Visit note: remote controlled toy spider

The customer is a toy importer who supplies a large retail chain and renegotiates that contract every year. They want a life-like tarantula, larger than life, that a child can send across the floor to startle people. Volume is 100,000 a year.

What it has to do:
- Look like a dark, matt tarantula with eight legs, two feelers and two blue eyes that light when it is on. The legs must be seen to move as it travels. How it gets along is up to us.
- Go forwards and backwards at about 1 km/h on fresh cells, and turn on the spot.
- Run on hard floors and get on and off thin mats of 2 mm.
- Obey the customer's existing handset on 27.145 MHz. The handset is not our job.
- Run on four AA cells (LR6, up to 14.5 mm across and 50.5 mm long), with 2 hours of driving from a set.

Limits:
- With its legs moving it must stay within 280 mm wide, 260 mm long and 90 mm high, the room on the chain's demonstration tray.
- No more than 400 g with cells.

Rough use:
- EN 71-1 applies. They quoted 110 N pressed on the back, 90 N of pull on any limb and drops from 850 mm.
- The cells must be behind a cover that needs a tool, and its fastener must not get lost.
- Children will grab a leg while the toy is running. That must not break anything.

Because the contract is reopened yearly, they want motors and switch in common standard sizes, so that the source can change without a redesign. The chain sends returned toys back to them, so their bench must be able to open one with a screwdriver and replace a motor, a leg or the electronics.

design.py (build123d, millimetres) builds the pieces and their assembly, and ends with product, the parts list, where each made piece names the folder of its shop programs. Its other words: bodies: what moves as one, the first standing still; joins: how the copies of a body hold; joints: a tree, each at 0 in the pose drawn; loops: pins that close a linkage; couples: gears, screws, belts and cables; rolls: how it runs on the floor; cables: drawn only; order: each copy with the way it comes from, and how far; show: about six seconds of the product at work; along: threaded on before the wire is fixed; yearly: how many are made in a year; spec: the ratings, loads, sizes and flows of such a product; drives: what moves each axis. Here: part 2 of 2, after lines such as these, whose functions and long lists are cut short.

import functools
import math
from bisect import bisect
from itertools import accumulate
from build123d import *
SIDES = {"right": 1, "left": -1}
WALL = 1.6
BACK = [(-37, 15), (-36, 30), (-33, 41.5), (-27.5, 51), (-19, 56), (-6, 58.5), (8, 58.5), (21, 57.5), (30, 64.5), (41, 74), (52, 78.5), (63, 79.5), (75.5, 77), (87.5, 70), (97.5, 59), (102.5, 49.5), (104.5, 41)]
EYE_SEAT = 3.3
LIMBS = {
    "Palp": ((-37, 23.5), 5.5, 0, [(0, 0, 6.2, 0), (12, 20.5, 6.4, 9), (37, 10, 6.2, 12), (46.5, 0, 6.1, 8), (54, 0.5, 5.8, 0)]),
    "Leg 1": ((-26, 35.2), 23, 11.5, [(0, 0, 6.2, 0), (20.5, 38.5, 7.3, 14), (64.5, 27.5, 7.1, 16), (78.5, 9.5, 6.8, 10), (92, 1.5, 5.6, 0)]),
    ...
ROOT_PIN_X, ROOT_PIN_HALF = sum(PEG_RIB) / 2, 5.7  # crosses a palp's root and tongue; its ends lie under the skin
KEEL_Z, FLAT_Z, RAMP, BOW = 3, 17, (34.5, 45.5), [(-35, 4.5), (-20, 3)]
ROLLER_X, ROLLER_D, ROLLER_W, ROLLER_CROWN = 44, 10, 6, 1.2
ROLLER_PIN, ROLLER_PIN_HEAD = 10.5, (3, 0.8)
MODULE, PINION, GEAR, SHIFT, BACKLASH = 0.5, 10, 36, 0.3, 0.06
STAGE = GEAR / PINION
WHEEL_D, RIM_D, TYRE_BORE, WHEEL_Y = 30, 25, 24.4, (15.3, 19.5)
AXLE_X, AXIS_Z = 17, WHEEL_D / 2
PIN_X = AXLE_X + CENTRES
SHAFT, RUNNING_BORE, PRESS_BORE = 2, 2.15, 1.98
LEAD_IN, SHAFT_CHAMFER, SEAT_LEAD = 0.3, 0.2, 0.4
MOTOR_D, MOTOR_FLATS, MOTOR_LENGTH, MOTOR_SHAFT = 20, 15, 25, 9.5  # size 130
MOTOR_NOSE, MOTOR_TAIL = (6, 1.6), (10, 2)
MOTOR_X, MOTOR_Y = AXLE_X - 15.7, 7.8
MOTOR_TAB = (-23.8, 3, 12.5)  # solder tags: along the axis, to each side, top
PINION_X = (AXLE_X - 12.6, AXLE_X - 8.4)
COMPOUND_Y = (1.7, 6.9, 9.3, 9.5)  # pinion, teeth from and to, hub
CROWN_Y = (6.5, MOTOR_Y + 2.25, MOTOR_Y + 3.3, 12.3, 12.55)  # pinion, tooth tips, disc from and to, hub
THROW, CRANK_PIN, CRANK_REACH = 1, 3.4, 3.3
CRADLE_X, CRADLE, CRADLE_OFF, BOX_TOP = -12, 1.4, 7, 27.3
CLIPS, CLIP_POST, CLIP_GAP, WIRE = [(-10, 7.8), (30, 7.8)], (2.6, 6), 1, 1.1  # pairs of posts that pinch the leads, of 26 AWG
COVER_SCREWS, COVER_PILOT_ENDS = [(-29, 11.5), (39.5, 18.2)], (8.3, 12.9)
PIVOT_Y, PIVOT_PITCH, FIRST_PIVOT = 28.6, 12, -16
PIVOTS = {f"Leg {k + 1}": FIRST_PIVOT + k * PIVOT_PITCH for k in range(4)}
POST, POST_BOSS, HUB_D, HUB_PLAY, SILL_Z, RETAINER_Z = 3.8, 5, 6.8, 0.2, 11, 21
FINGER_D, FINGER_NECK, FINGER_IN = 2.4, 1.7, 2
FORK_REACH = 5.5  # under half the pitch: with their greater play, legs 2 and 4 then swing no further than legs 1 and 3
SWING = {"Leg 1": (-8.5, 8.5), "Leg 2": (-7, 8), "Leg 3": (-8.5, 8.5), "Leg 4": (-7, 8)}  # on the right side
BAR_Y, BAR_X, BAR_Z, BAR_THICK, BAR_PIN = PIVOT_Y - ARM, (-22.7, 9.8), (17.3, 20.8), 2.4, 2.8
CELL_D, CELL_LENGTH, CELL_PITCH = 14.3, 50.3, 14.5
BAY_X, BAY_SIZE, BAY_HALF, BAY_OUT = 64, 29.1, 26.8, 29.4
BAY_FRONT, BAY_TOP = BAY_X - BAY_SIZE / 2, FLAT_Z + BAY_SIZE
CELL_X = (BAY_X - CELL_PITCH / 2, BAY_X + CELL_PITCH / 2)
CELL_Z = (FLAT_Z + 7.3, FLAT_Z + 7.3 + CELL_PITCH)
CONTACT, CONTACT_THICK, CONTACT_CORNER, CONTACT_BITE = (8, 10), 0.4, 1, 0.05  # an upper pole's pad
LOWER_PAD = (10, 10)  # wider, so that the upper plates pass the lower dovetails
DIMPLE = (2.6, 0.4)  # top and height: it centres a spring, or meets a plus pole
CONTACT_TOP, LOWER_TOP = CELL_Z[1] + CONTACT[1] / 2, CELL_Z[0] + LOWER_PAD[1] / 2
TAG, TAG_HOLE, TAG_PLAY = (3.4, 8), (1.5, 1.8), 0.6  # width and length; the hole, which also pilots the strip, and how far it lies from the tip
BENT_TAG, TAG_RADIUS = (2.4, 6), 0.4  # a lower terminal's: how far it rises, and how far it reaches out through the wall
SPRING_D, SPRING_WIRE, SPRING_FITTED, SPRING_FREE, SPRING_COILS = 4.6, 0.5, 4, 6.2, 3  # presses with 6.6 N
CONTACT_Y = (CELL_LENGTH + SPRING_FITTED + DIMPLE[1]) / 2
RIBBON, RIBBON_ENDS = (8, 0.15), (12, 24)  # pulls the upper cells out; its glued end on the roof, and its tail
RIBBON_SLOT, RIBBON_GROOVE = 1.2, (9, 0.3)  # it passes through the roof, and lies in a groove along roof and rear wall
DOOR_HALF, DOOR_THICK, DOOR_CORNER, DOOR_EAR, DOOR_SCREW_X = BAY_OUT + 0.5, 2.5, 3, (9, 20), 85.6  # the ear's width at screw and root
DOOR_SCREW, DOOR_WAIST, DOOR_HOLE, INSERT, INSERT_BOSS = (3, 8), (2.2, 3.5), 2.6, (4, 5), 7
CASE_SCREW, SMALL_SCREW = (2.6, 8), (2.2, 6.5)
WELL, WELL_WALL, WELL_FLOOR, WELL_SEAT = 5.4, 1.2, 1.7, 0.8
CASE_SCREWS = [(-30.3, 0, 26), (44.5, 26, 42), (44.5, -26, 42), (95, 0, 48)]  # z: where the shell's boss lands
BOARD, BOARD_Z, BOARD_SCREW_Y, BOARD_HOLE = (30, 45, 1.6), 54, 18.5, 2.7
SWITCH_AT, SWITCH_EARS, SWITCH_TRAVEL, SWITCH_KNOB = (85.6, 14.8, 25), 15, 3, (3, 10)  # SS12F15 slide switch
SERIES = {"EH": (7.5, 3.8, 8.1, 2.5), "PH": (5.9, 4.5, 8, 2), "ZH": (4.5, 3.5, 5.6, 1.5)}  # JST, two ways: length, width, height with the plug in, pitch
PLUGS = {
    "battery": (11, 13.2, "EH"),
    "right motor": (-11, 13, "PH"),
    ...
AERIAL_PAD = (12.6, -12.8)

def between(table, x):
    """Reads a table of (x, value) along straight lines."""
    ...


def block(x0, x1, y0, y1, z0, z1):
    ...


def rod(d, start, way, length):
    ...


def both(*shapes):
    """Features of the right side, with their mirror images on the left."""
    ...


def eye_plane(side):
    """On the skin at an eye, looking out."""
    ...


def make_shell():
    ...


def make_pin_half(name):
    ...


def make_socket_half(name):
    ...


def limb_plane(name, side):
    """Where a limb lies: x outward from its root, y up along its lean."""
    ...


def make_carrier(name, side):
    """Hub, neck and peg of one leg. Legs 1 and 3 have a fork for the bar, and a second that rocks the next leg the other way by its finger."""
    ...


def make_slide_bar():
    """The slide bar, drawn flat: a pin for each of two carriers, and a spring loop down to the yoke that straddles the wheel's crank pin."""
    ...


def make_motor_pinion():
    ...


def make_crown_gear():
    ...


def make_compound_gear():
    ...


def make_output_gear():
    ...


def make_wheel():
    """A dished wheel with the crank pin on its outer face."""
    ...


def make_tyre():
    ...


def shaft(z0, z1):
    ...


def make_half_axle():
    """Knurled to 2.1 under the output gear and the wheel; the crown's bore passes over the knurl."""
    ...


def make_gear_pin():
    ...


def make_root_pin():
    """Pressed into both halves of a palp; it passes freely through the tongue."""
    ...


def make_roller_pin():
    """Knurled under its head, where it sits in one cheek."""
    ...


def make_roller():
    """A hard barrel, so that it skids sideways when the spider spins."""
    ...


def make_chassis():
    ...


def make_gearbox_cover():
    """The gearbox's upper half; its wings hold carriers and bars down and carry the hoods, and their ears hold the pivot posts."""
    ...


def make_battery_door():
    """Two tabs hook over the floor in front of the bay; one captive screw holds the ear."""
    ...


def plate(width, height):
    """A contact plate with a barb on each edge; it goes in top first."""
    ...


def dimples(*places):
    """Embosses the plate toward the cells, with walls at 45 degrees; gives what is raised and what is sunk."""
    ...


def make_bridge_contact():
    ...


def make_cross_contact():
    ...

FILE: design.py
def make_terminal_contact():
    """Ends an upper cell; its solder tag passes through the bay's roof."""
    raised, sunk = dimples(0)
    with BuildPart() as terminal:
        with BuildSketch() as outline:
            add(plate(*CONTACT))
            with Locations((0, (CONTACT[1] / 2 + TAG[1]) / 2)):
                RectangleRounded(TAG[0], CONTACT[1] / 2 + TAG[1], CONTACT_CORNER)
            fillet(outline.vertices().sort_by_distance((0, CONTACT[1] / 2))[:2], CONTACT_CORNER / 2)
            with Locations((0, CONTACT[1] / 2 + TAG[1] - TAG_HOLE[1])):
                Circle(TAG_HOLE[0] / 2, mode=Mode.SUBTRACT)
        extrude(amount=CONTACT_THICK)
        add(raised)
        add(sunk, mode=Mode.SUBTRACT)
    return terminal.part


def make_lower_terminal():
    """Ends a lower cell; its solder tag is bent out through the bay's end wall."""
    raised, sunk = dimples(0)
    top, reach, outer = LOWER_PAD[1] / 2 + BENT_TAG[0], BENT_TAG[1], TAG_RADIUS + CONTACT_THICK
    with BuildPart() as terminal:
        with BuildSketch() as outline:
            add(plate(*LOWER_PAD))
            Rectangle(TAG[0], top - outer, align=(Align.CENTER, Align.MIN))
            fillet(outline.vertices().sort_by_distance((0, LOWER_PAD[1] / 2))[:2], CONTACT_CORNER / 2)
        extrude(amount=CONTACT_THICK)
        with BuildSketch(Plane.YZ):
            with Locations((top - outer, outer)):
                Circle(outer)
                Circle(TAG_RADIUS, mode=Mode.SUBTRACT)
                Rectangle(outer, outer, align=(Align.MIN, Align.MAX), mode=Mode.INTERSECT)
        extrude(amount=TAG[0] / 2, both=True)
        with BuildSketch(Plane.XZ.offset(-top)) as tag:
            with Locations((0, outer)):
                Rectangle(TAG[0], reach - outer, align=(Align.CENTER, Align.MIN))
            fillet(tag.vertices().group_by(Axis.Y)[-1], CONTACT_CORNER)
            with Locations((0, reach - TAG_HOLE[1])):
                Circle(TAG_HOLE[0] / 2, mode=Mode.SUBTRACT)
        extrude(amount=CONTACT_THICK)
        add(raised)
        add(sunk, mode=Mode.SUBTRACT)
    return terminal.part


def make_contact_spring():
    with BuildPart() as spring:
        with BuildSketch():
            Circle(SPRING_D / 2)
            Circle(SPRING_D / 2 - SPRING_WIRE, mode=Mode.SUBTRACT)
        extrude(amount=SPRING_FITTED)
    return spring.part


def make_receiver_board():
    with BuildPart() as board:
        with BuildSketch():
            Rectangle(*BOARD[:2])
            with Locations((0, BOARD_SCREW_Y), (0, -BOARD_SCREW_Y)):
                Circle(BOARD_HOLE / 2, mode=Mode.SUBTRACT)
        extrude(amount=BOARD[2])
    return board.part


# ---------------------------------------------------------------- bought parts


def motor_can(play=0.0):
    """Size 130, front face at z = 0, flats facing y."""
    can = rod(MOTOR_D + 2 * play, (0, 0, 0), (0, 0, -1), MOTOR_LENGTH + play)
    return can.intersect(block(-11, 11, -MOTOR_FLATS / 2 - play, MOTOR_FLATS / 2 + play, -30, 1)).solids()[0]


def motor_place(side):
    return Plane((MOTOR_X, side * MOTOR_Y, AXIS_Z), x_dir=(0, 0, 1), z_dir=(1, 0, 0)).location


def make_motor():
    z, y, top = MOTOR_TAB
    with BuildPart() as motor:
        add([motor_can(), rod(MOTOR_NOSE[0], (0, 0, 0), (0, 0, 1), MOTOR_NOSE[1]), rod(MOTOR_TAIL[0], (0, 0, -MOTOR_LENGTH), (0, 0, -1), MOTOR_TAIL[1])])
        add(both(block(8, top, y - 1, y + 1, z - 0.15, z + 0.15)))
        add(rod(SHAFT + 0.06, (0, 0, 2), (0, 0, -1), MOTOR_LENGTH + 2), mode=Mode.SUBTRACT)
    return motor.part


def make_motor_shaft():
    return shaft(-MOTOR_LENGTH + 0.1, MOTOR_SHAFT)


def make_motor_capacitor():
    """A ceramic disc on two leads, in the motor's coordinates."""
    z, y, top = MOTOR_TAB
    with BuildPart() as capacitor:
        add(rod(5, (top + 4.5, 0, z - 1), (0, 0, 1), 2))
        fillet(capacitor.edges().filter_by(GeomType.CIRCLE), 0.8)
        add(both(rod(0.5, (top, y - 0.6, z), (1, 0, 0), 3), rod(0.5, (top + 2.7, y - 0.5, z), (1, -1, 0), 2)))
    return capacitor.part


def make_switch():
    with BuildPart() as switch:
        Box(5.8, SWITCH_EARS + 4.5, 0.5, align=(Align.CENTER, Align.CENTER, Align.MIN))
        Box(5.8, 10.4, 5.5, align=(Align.CENTER, Align.CENTER, Align.MIN))
        add([block(-0.6, 0.6, y - 0.2, y + 0.2, 5, 8.5) for y in (-3, 0, 3)])
        with Locations((0, SWITCH_EARS / 2), (0, -SWITCH_EARS / 2)):
            Hole(1.2)
        half = (SWITCH_KNOB[0] + SWITCH_TRAVEL) / 2
        add([block(-1.55, 1.55, -half, half, -1, 1), block(-2.05, 2.05, -half - 1.1, half + 1.1, 0.5, 3.1)], mode=Mode.SUBTRACT)
    return switch.part


def make_switch_slider():
    half = SWITCH_KNOB[0] / 2
    with BuildPart() as slider:
        add([block(-half, half, -half, half, -SWITCH_KNOB[1], 1), block(-2, 2, -half - 1, half + 1, 0.55, 3.05)])
    return slider.part


def make_plug(series):
    """A keyed plug in its socket, drawn as one piece"""
    length, width, height, _ = SERIES[series]
    with BuildPart() as plug:
        Box(length, width, 0.75 * height, align=(Align.CENTER, Align.CENTER, Align.MIN))
        Box(length - 0.2, width - 1.2, height, align=(Align.CENTER, Align.CENTER, Align.MIN))
    return plug.part


def make_cell():
    with BuildPart() as cell:
        Cylinder(CELL_D / 2, CELL_LENGTH - 1.2, align=(Align.CENTER, Align.CENTER, Align.MIN))
        chamfer(cell.edges().filter_by(GeomType.CIRCLE), 0.4)
        Cylinder(2.55, CELL_LENGTH, align=(Align.CENTER, Align.CENTER, Align.MIN))
    return cell.part


def make_pull_ribbon():
    """Glued to the roof, it passes through its slot, over the upper cells and down the rear wall; its tail is folded under the lower cells."""
    (wide, thick), (glued, tail) = RIBBON, RIBBON_ENDS
    slot, rear = BAY_FRONT + 1 + RIBBON_SLOT / 2, BAY_FRONT + BAY_SIZE + thick
    roof, under, floor = BAY_TOP + WALL + thick / 2, BAY_TOP + thick, FLAT_Z + thick / 2
    with BuildPart() as ribbon:
        with BuildSketch(Plane.XZ):
            with BuildLine():
                FilletPolyline((slot + glued, roof), (slot, roof), (slot, under), (rear, under), (rear, floor), (rear - tail, floor), radius=[0.5, 0.5, 6, 6])
                offset(amount=thick / 2)
            make_face()
        extrude(amount=wide / 2, both=True)
    return ribbon.part


def make_door_insert():
    with BuildPart() as insert:
        Cylinder(INSERT[0] / 2, INSERT[1], align=(Align.CENTER, Align.CENTER, Align.MAX))
        Hole(DOOR_SCREW[0] / 2)
    return insert.part


def make_door_screw():
    """Captive pan head screw with a cross recess."""
    (d, length), (waist, free) = DOOR_SCREW, DOOR_WAIST
    with BuildPart() as screw:
        with BuildSketch(Plane.XZ):
            shank = [(0, -length), (d / 2 - LEAD_IN, -length), (d / 2, LEAD_IN - length), (d / 2, -free), (waist / 2, -free), (waist / 2, 0)]
            Polygon(*shank, (0.93 * d, 0), (0.93 * d, 0.4 * d), (0.55 * d, 0.8 * d), (0, 0.8 * d), align=None)
        revolve(axis=Axis.Z)
        with Locations((0, 0, 0.8 * d)), PolarLocations(0, 2, angular_range=180):
            Box(d, 0.22 * d, 0.8 * d, mode=Mode.SUBTRACT)
    return screw.part


def make_eye():
    with BuildPart() as led:
        add([rod(3.8, (0, 0, 0), (0, 0, 1), 1), rod(3, (0, 0, 1), (0, 0, 1), 2.66), block(-1.5, 1.5, -0.25, 0.25, -4, 0)])
        with Locations((0, 0, 3.66)):
            Sphere(1.5)
    return led.part


def make_screw(d, length):
    """Pan head tapping screw with a cross recess."""
    with BuildPart() as screw:
        with BuildSketch(Plane.XZ):
            Polygon((0, -length), (0.1 * d, -length), (d / 2, 0.8 * d - length), (d / 2, 0), (0.95 * d, 0), (0.95 * d, 0.48 * d), (0.64 * d, 0.83 * d), (0, 0.83 * d), align=None)
        revolve(axis=Axis.Z)
        with Locations((0, 0, 0.83 * d)), PolarLocations(0, 2, angular_range=180):
            Box(d, 0.22 * d, 0.8 * d, mode=Mode.SUBTRACT)
    return screw.part


# ---------------------------------------------------------------- assembly


def on_shaft(x, side, turn=0.0):
    """A gear or wheel on a cross shaft, its z pointing out to that side; turn is from +x toward +z."""
    a = math.radians(turn)
    return Plane((x, 0, AXIS_Z), x_dir=(math.cos(a), 0, math.sin(a)), z_dir=(0, side, 0)).location


def on_wall(x, z, side):
    """A contact or spring on the bay's end wall, its z pointing outward."""
    return Plane((x, side * CONTACT_Y, z), x_dir=(-side, 0, 0), z_dir=(0, side, 0)).location


FLIP = Rot(180, 0, 0)
CELLS = [(CELL_X[0], CELL_Z[1], 1), (CELL_X[1], CELL_Z[1], -1), (CELL_X[0], CELL_Z[0], 1), (CELL_X[1], CELL_Z[0], -1)]  # with the side of the plus pole
BOARD_TOP = BOARD_Z + BOARD[2]

if __name__ == "__main__":
    pins, sockets = ({name: make(name) for name in LIMBS} for make in (make_pin_half, make_socket_half))
    limb = lambda halves, name: [limb_plane(name, side).location * halves[name] for side in (1, -1)]
    carrier = lambda name, side: Pos(PIVOTS[name], side * PIVOT_Y, AXIS_Z) * make_carrier(name, side)
    pair = lambda piece, place: [place(side) * piece for side in (1, -1)]
    case_screw, small_screw, terminal, lower_terminal = make_screw(*CASE_SCREW), make_screw(*SMALL_SCREW), make_terminal_contact(), make_lower_terminal()
    cell, spring = make_cell(), make_contact_spring()
    plugs = lambda series: [Location((BAY_X + x, y, BOARD_TOP), (0, 0, 90)) * make_plug(series) for x, y, kind in PLUGS.values() if kind == series]
    assembly = Compound(children=[
        make_chassis(),  # Chassis-1
        make_shell(),  # Shell-1
        make_gearbox_cover(),  # Gearbox cover-1
        make_battery_door(),  # Battery door-1
        *limb(pins, "Palp"),  # Palp pin half
        *limb(sockets, "Palp"),  # Palp socket half
        *limb(pins, "Leg 1"),  # Leg 1 pin half
        *limb(sockets, "Leg 1"),  # Leg 1 socket half
        *limb(pins, "Leg 2"),  # Leg 2 pin half
        *limb(sockets, "Leg 2"),  # Leg 2 socket half
        *limb(pins, "Leg 3"),  # Leg 3 pin half
        *limb(sockets, "Leg 3"),  # Leg 3 socket half
        *limb(pins, "Leg 4"),  # Leg 4 pin half
        *limb(sockets, "Leg 4"),  # Leg 4 socket half
        carrier("Leg 1", 1),  # Leg 1 right carrier-1
        carrier("Leg 2", 1),  # Leg 2 right carrier-1
        carrier("Leg 3", 1),  # Leg 3 right carrier-1
        carrier("Leg 4", 1),  # Leg 4 right carrier-1
        carrier("Leg 1", -1),  # Leg 1 left carrier-1
        carrier("Leg 2", -1),  # Leg 2 left carrier-1
        carrier("Leg 3", -1),  # Leg 3 left carrier-1
        carrier("Leg 4", -1),  # Leg 4 left carrier-1
        *pair(make_slide_bar(), lambda side: Location((0, side * BAR_Y, 0), (90, 0, 0))),  # Slide bar
        *pair(make_motor(), motor_place),  # Motor
        *pair(make_motor_shaft(), motor_place),  # Motor shaft
        *pair(make_motor_capacitor(), motor_place),  # Motor capacitor
        *pair(make_motor_pinion(), lambda side: motor_place(side) * Pos(0, 0, PINION_X[0] - MOTOR_X)),  # Motor pinion
        *pair(make_crown_gear(), lambda side: on_shaft(AXLE_X, side)),  # Crown gear
        *pair(make_compound_gear(), lambda side: on_shaft(PIN_X, side)),  # Compound gear
        *pair(make_output_gear(), lambda side: on_shaft(AXLE_X, side, 180 / GEAR)),  # Output gear
        *pair(make_half_axle(), lambda side: on_shaft(AXLE_X, side)),  # Half axle
        *pair(make_wheel(), lambda side: on_shaft(AXLE_X, side, 90)),  # Wheel
        *pair(make_tyre(), lambda side: on_shaft(AXLE_X, side)),  # Tyre
        on_shaft(PIN_X, 1) * make_gear_pin(),  # Gear pin-1
        Location((ROLLER_X, 0, ROLLER_D / 2), (90, 0, 0)) * make_roller(),  # Roller-1
        Location((ROLLER_X, ROLLER_PIN / 2, ROLLER_D / 2), (-90, 0, 0)) * make_roller_pin(),  # Roller pin-1
        *pair(make_root_pin(), lambda side: limb_plane("Palp", side).location * Pos(ROOT_PIN_X, 0, 0)),  # Root pin
        on_wall(BAY_X, CELL_Z[1], -1) * make_cross_contact(),  # Cross contact-1
        on_wall(BAY_X, CELL_Z[0], -1) * make_bridge_contact(),  # Bridge contact-1
        *[on_wall(x, CELL_Z[1], 1) * terminal for x in CELL_X],  # Terminal contact
        *[on_wall(x, CELL_Z[0], 1) * lower_terminal for x in CELL_X],  # Lower terminal
        *[on_wall(x, z, -plus) * FLIP * spring for x, z, plus in CELLS],  # Contact spring
        *[on_wall(x, z, plus) * Pos(0, 0, -CELL_LENGTH - DIMPLE[1]) * cell for x, z, plus in CELLS],  # Cell
        make_pull_ribbon(),  # Pull ribbon-1
        Pos(BAY_X, 0, BOARD_Z) * make_receiver_board(),  # Receiver board-1
        *plugs("EH"),  # Battery plug
        *plugs("PH"),  # Plug
        *plugs("ZH"),  # Small plug
        Pos(SWITCH_AT) * make_switch(),  # Switch-1
        Pos(SWITCH_AT) * Pos(0, -SWITCH_TRAVEL / 2, 0) * make_switch_slider(),  # Switch slider-1
        *pair(make_eye(), lambda side: eye_plane(side).offset(-EYE_SEAT - 1).location),  # Eye
        *[Pos(x, y, z - WELL_FLOOR) * FLIP * case_screw for x, y, z in CASE_SCREWS],  # Case screw
        Pos(DOOR_SCREW_X, 0, FLAT_Z) * FLIP * make_door_insert(),  # Door insert-1
        Pos(DOOR_SCREW_X, 0, FLAT_Z - DOOR_THICK) * FLIP * make_door_screw(),  # Door screw-1
        *[Pos(x, side * y, RETAINER_Z + WALL) * small_screw for x, y in COVER_SCREWS for side in (1, -1)],  # Small screw
        *[Pos(BAY_X, side * BOARD_SCREW_Y, BOARD_TOP) * small_screw for side in (1, -1)],  # Small screw
        *[Pos(SWITCH_AT) * Pos(0, side * SWITCH_EARS / 2, 0.5) * small_screw for side in (1, -1)],  # Small screw
    ])


# ---------------------------------------------------------------- product

FLOCK = "#101011 matt paint"
MOTOR = "130-size brushed DC motor 6 V 2 W, knurled shaft, 8250 rpm at 1 mN m, stall 1 A"
SWITCH = "slide switch SS12F15, 50 V 0.5 A"
UP, DOWN = [0, 0, 1], [0, 0, -1]
COPY = {"right": 1, "left": 2}


def made(name, material, finish, **more):
    return {name: {"folder": name.lower().replace(" ", "_"), "material": material, "finish": finish, **more}}


pieces = {
    **made("Chassis", "ABS", FLOCK),
    **made("Shell", "ABS", FLOCK),
    **made("Gearbox cover", "ABS", "#19191b plastic"),
    **made("Battery door", "ABS", "#19191b plastic"),
    **{k: v for name in LIMBS for half in ("pin", "socket") for k, v in made(f"{name} {half} half", "ABS", FLOCK).items()},
    **{k: v for name in PIVOTS for side in SIDES for k, v in made(f"{name} {side} carrier", "PA6-GF30", "black plastic").items()},
    **made("Slide bar", "acetal (POM)", "white plastic"),
    **made("Motor pinion", "acetal (POM)", "white plastic"),
    **made("Crown gear", "PA6", "#e8e0c8 plastic"),
    **made("Compound gear", "acetal (POM)", "white plastic"),
    **made("Output gear", "PA6", "#e8e0c8 plastic"),
    **made("Wheel", "PA6", "black plastic"),
    **made("Tyre", "TPE", "black rubber"),
    **made("Roller", "acetal (POM)", "black plastic"),
    **made("Half axle", "cold-heading steel C10C", "nickel"),
    **made("Gear pin", "cold-heading steel C10C", "nickel"),
    **made("Roller pin", "cold-heading steel C10C", "nickel"),
    **made("Root pin", "cold-heading steel C10C", "nickel"),
    **made("Bridge contact", "brass C260", "nickel"),
    **made("Cross contact", "brass C260", "nickel"),
    **made("Terminal contact", "brass C260", "nickel"),
    **made("Lower terminal", "brass C260", "nickel"),
    **made("Contact spring", "spring steel", "nickel", flexible=True),
    **made("Receiver board", "FR4", "green"),
    "Motor": {"bought": MOTOR, "material": "steel", "finish": "zinc steel", "grams": 17},
    "Motor shaft": {"bought": MOTOR, "material": "steel", "finish": "steel", "grams": 0.85},
    "Motor capacitor": {"bought": "ceramic disc capacitor 100 nF 50 V", "material": "ceramic", "finish": "#c87828 paint", "grams": 0.15},
    "Switch": {"bought": SWITCH, "material": "steel", "finish": "nickel", "grams": 0.9},
    "Switch slider": {"bought": SWITCH, "material": "PA6", "finish": "black plastic", "grams": 0.2},
    "Battery plug": {"bought": "JST EH 2-way socket with plug, 3 A", "material": "PA6", "finish": "white plastic", "grams": 0.3},
    "Plug": {"bought": "JST PH 2-way socket with plug, 2 A", "material": "PA6", "finish": "white plastic", "grams": 0.25},
    "Small plug": {"bought": "JST ZH 2-way socket with plug, 1 A", "material": "PA6", "finish": "white plastic", "grams": 0.12},
    "Eye": {"bought": "LED 3", "finish": "#3050ff clear"},
    "Cell": {"bought": "CELL AA", "material": "steel", "finish": "#c8a030 paint", "grams": 23.5},
    "Pull ribbon": {"bought": "polyester ribbon {} x {}, cut to length".format(*RIBBON), "material": "fabric", "finish": "black fabric", "flexible": True, "grams": 0.1},
    "Door insert": {"bought": f"INSERT M{DOOR_SCREW[0]}x{INSERT[1]}"},
    "Door screw": {
        "bought": "captive pan head screw M{}x{}, cross recess, waisted shank".format(*DOOR_SCREW), "material": "steel", "finish": "zinc steel", "grams": 0.7,
        "threads": [{"male": True, "d": DOOR_SCREW[0], "pitch": 0.5, "from": [0, 0, -DOOR_WAIST[1]], "to": [0, 0, -DOOR_SCREW[1]]}],
    },
    "Case screw": {"bought": "TAPPING {}x{}".format(*CASE_SCREW)},
    "Small screw": {"bought": "TAPPING {}x{}".format(*SMALL_SCREW)},
}


def halves(name, side):
    return [f"{name} pin half-{COPY[side]}", f"{name} socket half-{COPY[side]}"]


def copies(name, first, last):
    return [f"{name}-{k}" for k in range(first, last + 1)]


def hinge(name, at, axis, **more):
    return {"name": name, "type": "hinge", "on": "frame", "moves": name, "at": list(at), "axis": axis, **more}


def limb_steps(name, side, *between):
    """A limb's halves, and what they close round."""
    pin, socket = halves(name, side)
    return [{"put": [socket]}, *({"put": [copy], "from": list(limb_plane(name, SIDES[side]).z_dir), "travel": 12} for copy in (*between, pin))]


bodies = {"frame": ["Chassis-1"], "roller": ["Roller-1"], "switch": ["Switch slider-1"]}
joints = [
    hinge("roller", (ROLLER_X, 0, ROLLER_D / 2), [0, 1, 0]),
    {"name": "switch", "type": "slide", "on": "frame", "moves": "switch", "at": list(SWITCH_AT), "axis": [0, 1, 0], "range": [0, SWITCH_TRAVEL], "holds_by": ["Switch slider-1", "Switch-1"]},
]
CONTACTS = ["Cross contact-1", "Bridge contact-1", *copies("Terminal contact", 1, 2), *copies("Lower terminal", 1, 2)]
BOARD_PLUGS = ["Battery plug-1", *copies("Plug", 1, 2), *copies("Small plug", 1, 3)]
SPRING_SEATS = ["Cross contact-1", "Terminal contact-2", "Bridge contact-1", "Lower terminal-2"]
joins = [
    ["Roller pin-1", "Chassis-1", "press"],
    ["Door insert-1", "Chassis-1", "press"],
    ["Pull ribbon-1", "Chassis-1", "glue"],
    *([contact, "Chassis-1", "press"] for contact in CONTACTS),
    *([spring, seat, "solder"] for spring, seat in zip(copies("Contact spring", 1, 4), SPRING_SEATS)),
    *([plug, "Receiver board-1", "solder"] for plug in BOARD_PLUGS),
]
loops, couples, drives, train, legs = [], [], [], [], []

for side, s in SIDES.items():
    k, out = COPY[side], [0, s, 0]
    wheel, compound, crown, rotor, bar = (f"{side} {part}" for part in ("wheel", "compound gear", "crown gear", "rotor", "bar"))
    bodies |= {
        wheel: [f"Wheel-{k}", f"Tyre-{k}", f"Half axle-{k}", f"Output gear-{k}"],
        compound: [f"Compound gear-{k}"],
        crown: [f"Crown gear-{k}"],
        rotor: [f"Motor shaft-{k}", f"Motor pinion-{k}"],
        bar: [f"Slide bar-{k}"],
    }
    joints += [
        hinge(wheel, (AXLE_X, s * sum(WHEEL_Y) / 2, AXIS_Z), [0, 1, 0]),
        hinge(compound, (PIN_X, s * COMPOUND_Y[1], AXIS_Z), [0, 1, 0]),
        hinge(crown, (AXLE_X, s * CROWN_Y[1], AXIS_Z), [0, 1, 0]),
        hinge(rotor, (MOTOR_X, s * MOTOR_Y, AXIS_Z), [1, 0, 0]),
        {"name": bar, "type": "slide", "on": "frame", "moves": bar, "at": [AXLE_X, s * BAR_Y, sum(BAR_Z) / 2], "axis": [1, 0, 0], "range": [-THROW, THROW]},
    ]
    couples += [
        {"follows": compound, "drive": wheel, "ratio": -STAGE, "between": [f"Compound gear-{k}", f"Output gear-{k}"]},
        {"follows": crown, "drive": compound, "ratio": -STAGE, "between": [f"Crown gear-{k}", f"Compound gear-{k}"]},
        {"follows": rotor, "drive": crown, "ratio": s * STAGE, "between": [f"Motor pinion-{k}", f"Crown gear-{k}"]},
    ]
    # 1 mN m running, and 2.7 stalled on the 0.7 A that cells and bridge give, through 46.7 : 1 at 70%; the tyre slips at 11 mN m.
    # 8250 rpm gives 177 rpm, or 1 km/h.
    drives.append({"joint": wheel, "by": [f"Motor-{k}", f"Motor shaft-{k}"], "rated": 0.032, "peak": 0.088, "speed": 1060})
    loops.append({"type": "slot", "between": [bar, wheel], "at": [AXLE_X, s * BAR_Y, AXIS_Z + THROW], "axis": [0, 1, 0], "along": UP})
    joins += [
        [f"Tyre-{k}", f"Wheel-{k}", "press"],
        [f"Wheel-{k}", f"Half axle-{k}", "press"],
        [f"Output gear-{k}", f"Half axle-{k}", "press"],
        [f"Motor pinion-{k}", f"Motor shaft-{k}", "press"],
        [f"Motor capacitor-{k}", f"Motor-{k}", "solder"],
        [f"Eye-{k}", "Shell-1", "glue"],
        [*halves("Palp", side), "glue"],
        *([half, "Chassis-1", "glue"] for half in halves("Palp", side)),
        *([f"Root pin-{k}", half, "press"] for half in halves("Palp", side)),
    ]
    for n, (name, x) in enumerate(PIVOTS.items(), 1):
        leg, carrier_copy = f"{side} leg {n}", f"{name} {side} carrier-1"
        bodies[leg] = [carrier_copy, *halves(name, side)]
        # the crank sets the swing; at full speed, play and the loop's give let every leg reach 12 or 13 degrees, still clear of the next
        joints.append(hinge(leg, (x, s * PIVOT_Y, AXIS_Z), UP, range=sorted(s * angle for angle in SWING[name])))
        # the peg's neck holds the leg on; glue takes up its play
        joins += [[*halves(name, side), "glue"], *([half, carrier_copy, "glue"] for half in halves(name, side))]
        if n % 2:
            loops.append({"type": "slot", "between": [leg, bar], "at": [x, s * BAR_Y, AXIS_Z], "axis": UP, "along": [0, 1, 0]})
        else:
            loops.append({"type": "slot", "between": [f"{side} leg {n - 1}", leg], "at": [x - PIVOT_PITCH + FORK_REACH, s * (PIVOT_Y - FINGER_IN), AXIS_Z], "axis": UP, "along": [1, 0, 0]})
        legs += [
            {"group": leg, "steps": limb_steps(name, side, carrier_copy)},
            {"put": [f"@{leg}"], "from": UP, "travel": 60},
        ]
    train += [
        {"group": f"{side} tyre", "steps": [{"put": [f"Wheel-{k}"]}, {"put": [f"Tyre-{k}"], "from": out, "travel": 10}]},
        {"group": f"{side} axle", "steps": [
            {"put": [f"Half axle-{k}"]},
            {"put": [f"Output gear-{k}"], "from": [0, -s, 0], "travel": 10},
            {"put": [f"Crown gear-{k}"], "from": out, "travel": 15},
            {"put": [f"@{side} tyre"], "from": out, "travel": 10},
        ]},
        {"put": [f"@{side} axle"], "from": UP, "travel": 55},
        {"group": f"{side} motor", "steps": [
            {"put": [f"Motor-{k}", f"Motor shaft-{k}"]},
            {"put": [f"Motor pinion-{k}"], "from": [1, 0, 0], "travel": 10},
            {"put": [f"Motor capacitor-{k}"], "from": UP, "travel": 10},
        ]},
        {"put": [f"@{side} motor"], "from": UP, "travel": 55},
    ]


def contact_steps(contact):
    """A plate slides up its dovetail; a lower terminal first hooks its tag through the wall."""
    low = LOWER_TOP - FLAT_Z + 0.2
    way = {"path": [[0, 0, -low], [0, -BENT_TAG[1] - 1, 0], [0, 0, -20]]} if contact.startswith("Lower") else {"from": DOWN, "travel": 40}
    if contact not in SPRING_SEATS:
        return [{"put": [contact], **way}]
    k = SPRING_SEATS.index(contact)
    steps = [{"put": [contact]}, {"put": [f"Contact spring-{k + 1}"], "from": [0, CELLS[k][2], 0], "travel": 8}]
    return [{"group": f"sprung contact {k + 1}", "steps": steps}, {"put": [f"@sprung contact {k + 1}"], **way}]


order = [
    {"put": ["Chassis-1"]},
    {"put": ["Door insert-1"], "from": DOWN, "travel": 20},
    *(step for contact in CONTACTS for step in contact_steps(contact)),
    {"put": ["Pull ribbon-1"], "in_place": "threaded"},
    {"put": ["Roller-1"], "from": DOWN, "travel": 12},
    {"put": ["Roller pin-1"], "from": [0, 1, 0], "travel": 40},
    {"put": ["Switch-1", "Switch slider-1"], "from": UP, "travel": 40},
    {"put": copies("Small screw", 7, 8), "from": UP, "travel": 40},
    # each unit of the drive is laid into its seats by itself; the gears are free, and roll into mesh on the way down
    {"group": "gear pin", "steps": [{"put": ["Gear pin-1"]}, *({"put": [f"Compound gear-{COPY[side]}"], "from": [0, s, 0], "travel": 20} for side, s in SIDES.items())]},
    {"put": ["@gear pin"], "from": UP, "travel": 55},
    *train,
    *legs,
    {"put": copies("Slide bar", 1, 2), "from": UP, "travel": 50},
    {"put": ["Gearbox cover-1"], "from": UP, "travel": 50},
    {"put": copies("Small screw", 1, 4), "from": UP, "travel": 45},
    {"group": "receiver", "steps": [{"put": ["Receiver board-1"]}, {"put": BOARD_PLUGS, "from": UP, "travel": 10}]},
    {"put": ["@receiver"], "from": UP, "travel": 15},
    {"put": copies("Small screw", 5, 6), "from": UP, "travel": 20},
    *(step for side, s in SIDES.items() for step in ({"group": f"{side} palp", "steps": limb_steps("Palp", side)}, {"put": [f"@{side} palp"], "from": list(limb_plane("Palp", s).x_dir), "travel": 20}, {"put": [f"Root pin-{COPY[side]}"], "from": list(limb_plane("Palp", s).z_dir * s), "travel": 20})),
    {"group": "shell", "steps": [{"put": ["Shell-1"]}, *({"put": [f"Eye-{COPY[side]}"], "from": list(-eye_plane(s).z_dir), "travel": 60} for side, s in SIDES.items())]},
    {"put": ["@shell"], "from": UP, "travel": 60},
    {"put": copies("Case screw", 1, 4), "from": DOWN, "travel": 55},
    *({"put": [cell_copy], "from": DOWN, "travel": 50} for cell_copy in copies("Cell", 1, 4)),
    {"put": ["Battery door-1"], "path": [[1.8, 0, 0], [0, 0, -20]]},
    {"put": ["Door screw-1"], "from": DOWN, "travel": 20},
]


def lead(finish, start, way, via, plug, pin):
    """A stranded wire from a terminal, through the points via, down into one way of a plug. A point may have its direction after it."""
    *_, height, pitch = SERIES[PLUGS[plug][2]]
    x, y, top = BAY_X + PLUGS[plug][0], PLUGS[plug][1] + pin * pitch / 2, BOARD_TOP + height
    side = 1 if via[-1][0] > x else -1
    spots = [start, *(point[:3] for point in via), (x + side * 4.5, y, top + 5), (x, y, top)]
    ways = [way, *(list(point[3:] or (Vector(c) - Vector(a)).normalized()) for point, a, c in zip(via, spots, spots[2:])), [-side, 0, 0], DOWN]
    return {"d": WIRE, "finish": f"{finish} plastic", "through": [["frame", list(p), w] for p, w in zip(spots, ways)]}


def in_clip(clip, side, layer):
    x, y = CLIPS[clip]
    return x, side * y, BOX_TOP + WIRE * (layer + 0.6), 1, 0, 0


# Supply: four AA cells, which two link plates and the green wire put in series: 6 V, 1.4 A with both motors stalled,
#   through the battery plug, a MOSFET against reversed cells, a second MOSFET, whose gate the slide switch pulls down (switch plug),
#   and a resettable fuse of 1.1 A.
# 6 V rail: the two bridges of a DRV8833C (0.7 A each, 1 A peak), which reach the motors (0.3 A running, 0.7 A stalled) by the two motor plugs,
#   and the eyes (6 mA each), by a resistor and an eye plug each.
# 3.3 V rail, from a regulator, 5 mA: 27 MHz detector, fed by the aerial wire, and the decoder, which drives the bridges.
#   The detector's coil is tuned to 27.145 MHz, and the decoder programmed, before the shell goes on. The handset is a unit of its own.
# The switch turns off both rails, and is the only stop. There are no brakes, encoders or sensors.
TAG_TOP, TAG_Y, LOW_TAG = CONTACT_TOP + TAG[1], CONTACT_Y + CONTACT_THICK / 2, (CONTACT_Y + BENT_TAG[1] - TAG_HOLE[1], LOWER_TOP + BENT_TAG[0])
link = [((CELL_X[0], *LOW_TAG), UP), ((58.5, 31.8, 44), [0.3, 0, 0.95]), ((66.5, 29, 57), [1, -0.2, 0]), ((CELL_X[1], TAG_Y, TAG_TOP), DOWN)]
cables = [
    lead("red", (CELL_X[0], TAG_Y, TAG_TOP), UP, [(60, 25.5, 59), (66, 16, 65)], "battery", -1),
    lead("black", (CELL_X[1], *LOW_TAG), UP, [(74, 31.3, 44), (77, 27, 55), (82, 19, 62)], "battery", 1),
    {"d": WIRE, "finish": "green plastic", "through": [["frame", list(point), way] for point, way in link]},  # from the front column's lower plus to the rear one's upper minus
    *(lead("grey", (SWITCH_AT[0], SWITCH_AT[1] + y, SWITCH_AT[2] + 8.5), UP, [(85.6, 12.5 + y, 46), (84.5, 5.5 + pin, 60)], "switch", pin) for y, pin in ((0, -1), (3, 1))),
]
for side, s in SIDES.items():
    for layer, (finish, pin) in enumerate((("red", 1), ("blue", -1))):
        tag = (MOTOR_X + MOTOR_TAB[0] + 0.2, s * MOTOR_Y + pin * (MOTOR_TAB[1] + 0.6), AXIS_Z + MOTOR_TAB[2])
        cables.append(lead(finish, tag, [0.8, 0, 0.6], [in_clip(0, s, layer), in_clip(1, s, layer), (41, s * 12 + pin, 42), (43, s * 13 + pin, 60)], f"{side} motor", pin))
    for layer, (finish, pin) in enumerate((("yellow", 1), ("black", -1)), 2):  # a loop of slack ahead of the first clip lets the shell be tipped off
        eye = eye_plane(s)
        loop = [(-13, s * 9 + pin, 42 + pin), (-7 + pin, s * 14, 42), (-10, s * (20 + pin), 38), (-17.5 - pin, s * 15, 34), in_clip(0, s, layer)]
        cables.append(lead(finish, tuple(eye.from_local_coords((1.2 * pin, 0, -EYE_SEAT - 5))), list(-eye.z_dir), [*loop, in_clip(1, s, layer), (40, s * 5 + pin, 44), (43, s * 4.3 + pin, 60)], f"{side} eye", pin))
aerial = [["frame", [BAY_X + AERIAL_PAD[0], AERIAL_PAD[1], BOARD_TOP], UP], ["frame", [73.5, -15, 67], [-0.6, -0.3, 0.75]]]
for k in range(11):  # the aerial is a solid wire, which stands by itself in a spiral under the abdomen's crown; its end is open
    turn, r = math.radians(-100 - 90 * k), 19 - 0.8 * k
    aerial.append(["frame", [62 + r * math.cos(turn), r * math.sin(turn), 71 + 0.35 * k], [math.sin(turn), -math.cos(turn), 0]])
cables.append({"d": 0.9, "finish": "white plastic", "through": aerial})

# Rough play, for seconds: the forces of EN 71-1, 110 N on the back and 90 N of pull at a limb's root, and a knock on one foot;
# the cells on their door in a drop, and the crank on the bar while a leg is held
pull = lambda name: {"on": f"{name} socket half-1", "newtons": 90, "way": list(limb_plane(name, 1).x_dir), "at": list(limb_plane(name, 1).origin)}
foot = limb_plane("Leg 1", 1).from_local_coords(LIMBS["Leg 1"][3][-1][:2])
loads = [
    {"on": "Shell-1", "newtons": 110, "way": DOWN, "at": [8, 0, between(BACK, 8)]},
    pull("Leg 2"),
    pull("Palp"),
    {"on": "Leg 1 socket half-1", "newtons": 15, "way": UP, "at": list(foot)},
    {"on": "Battery door-1", "newtons": 150, "way": DOWN, "at": [BAY_X, 0, FLAT_Z]},
    {"on": "Slide bar-1", "newtons": 13, "way": [1, 0, 0], "at": [AXLE_X + CRANK_PIN / 2, BAR_Y, AXIS_Z]},
]

product = {
    "name": "Radio controlled tarantula",
    "yearly": 100000,
    "pieces": pieces,
    "bodies": bodies,
    "joins": joins,
    "joints": joints,
    "loops": loops,
    "couples": couples,
    "drives": drives,
    "rolls": {"along": [-1, 0, 0], "wheels": [["right wheel", "Tyre-1"], ["left wheel", "Tyre-2"], ["roller", "Roller-1"]]},
    "cables": cables,
    "order": order,
    "show": [
        {"move": {"switch": SWITCH_TRAVEL}, "seconds": 0.3},
        {"light": True, "seconds": 0.5},
        {"move": {"roll": 280}, "seconds": 3, "steady": True},
        {"move": {"roll": 0}, "seconds": 2.5, "steady": True},
    ],
    "spec": {"grams": 360, "size": [220, 240, 85], "volts": 6, "watts": 3.6, "run_hours": 2, "loads": loads},
}
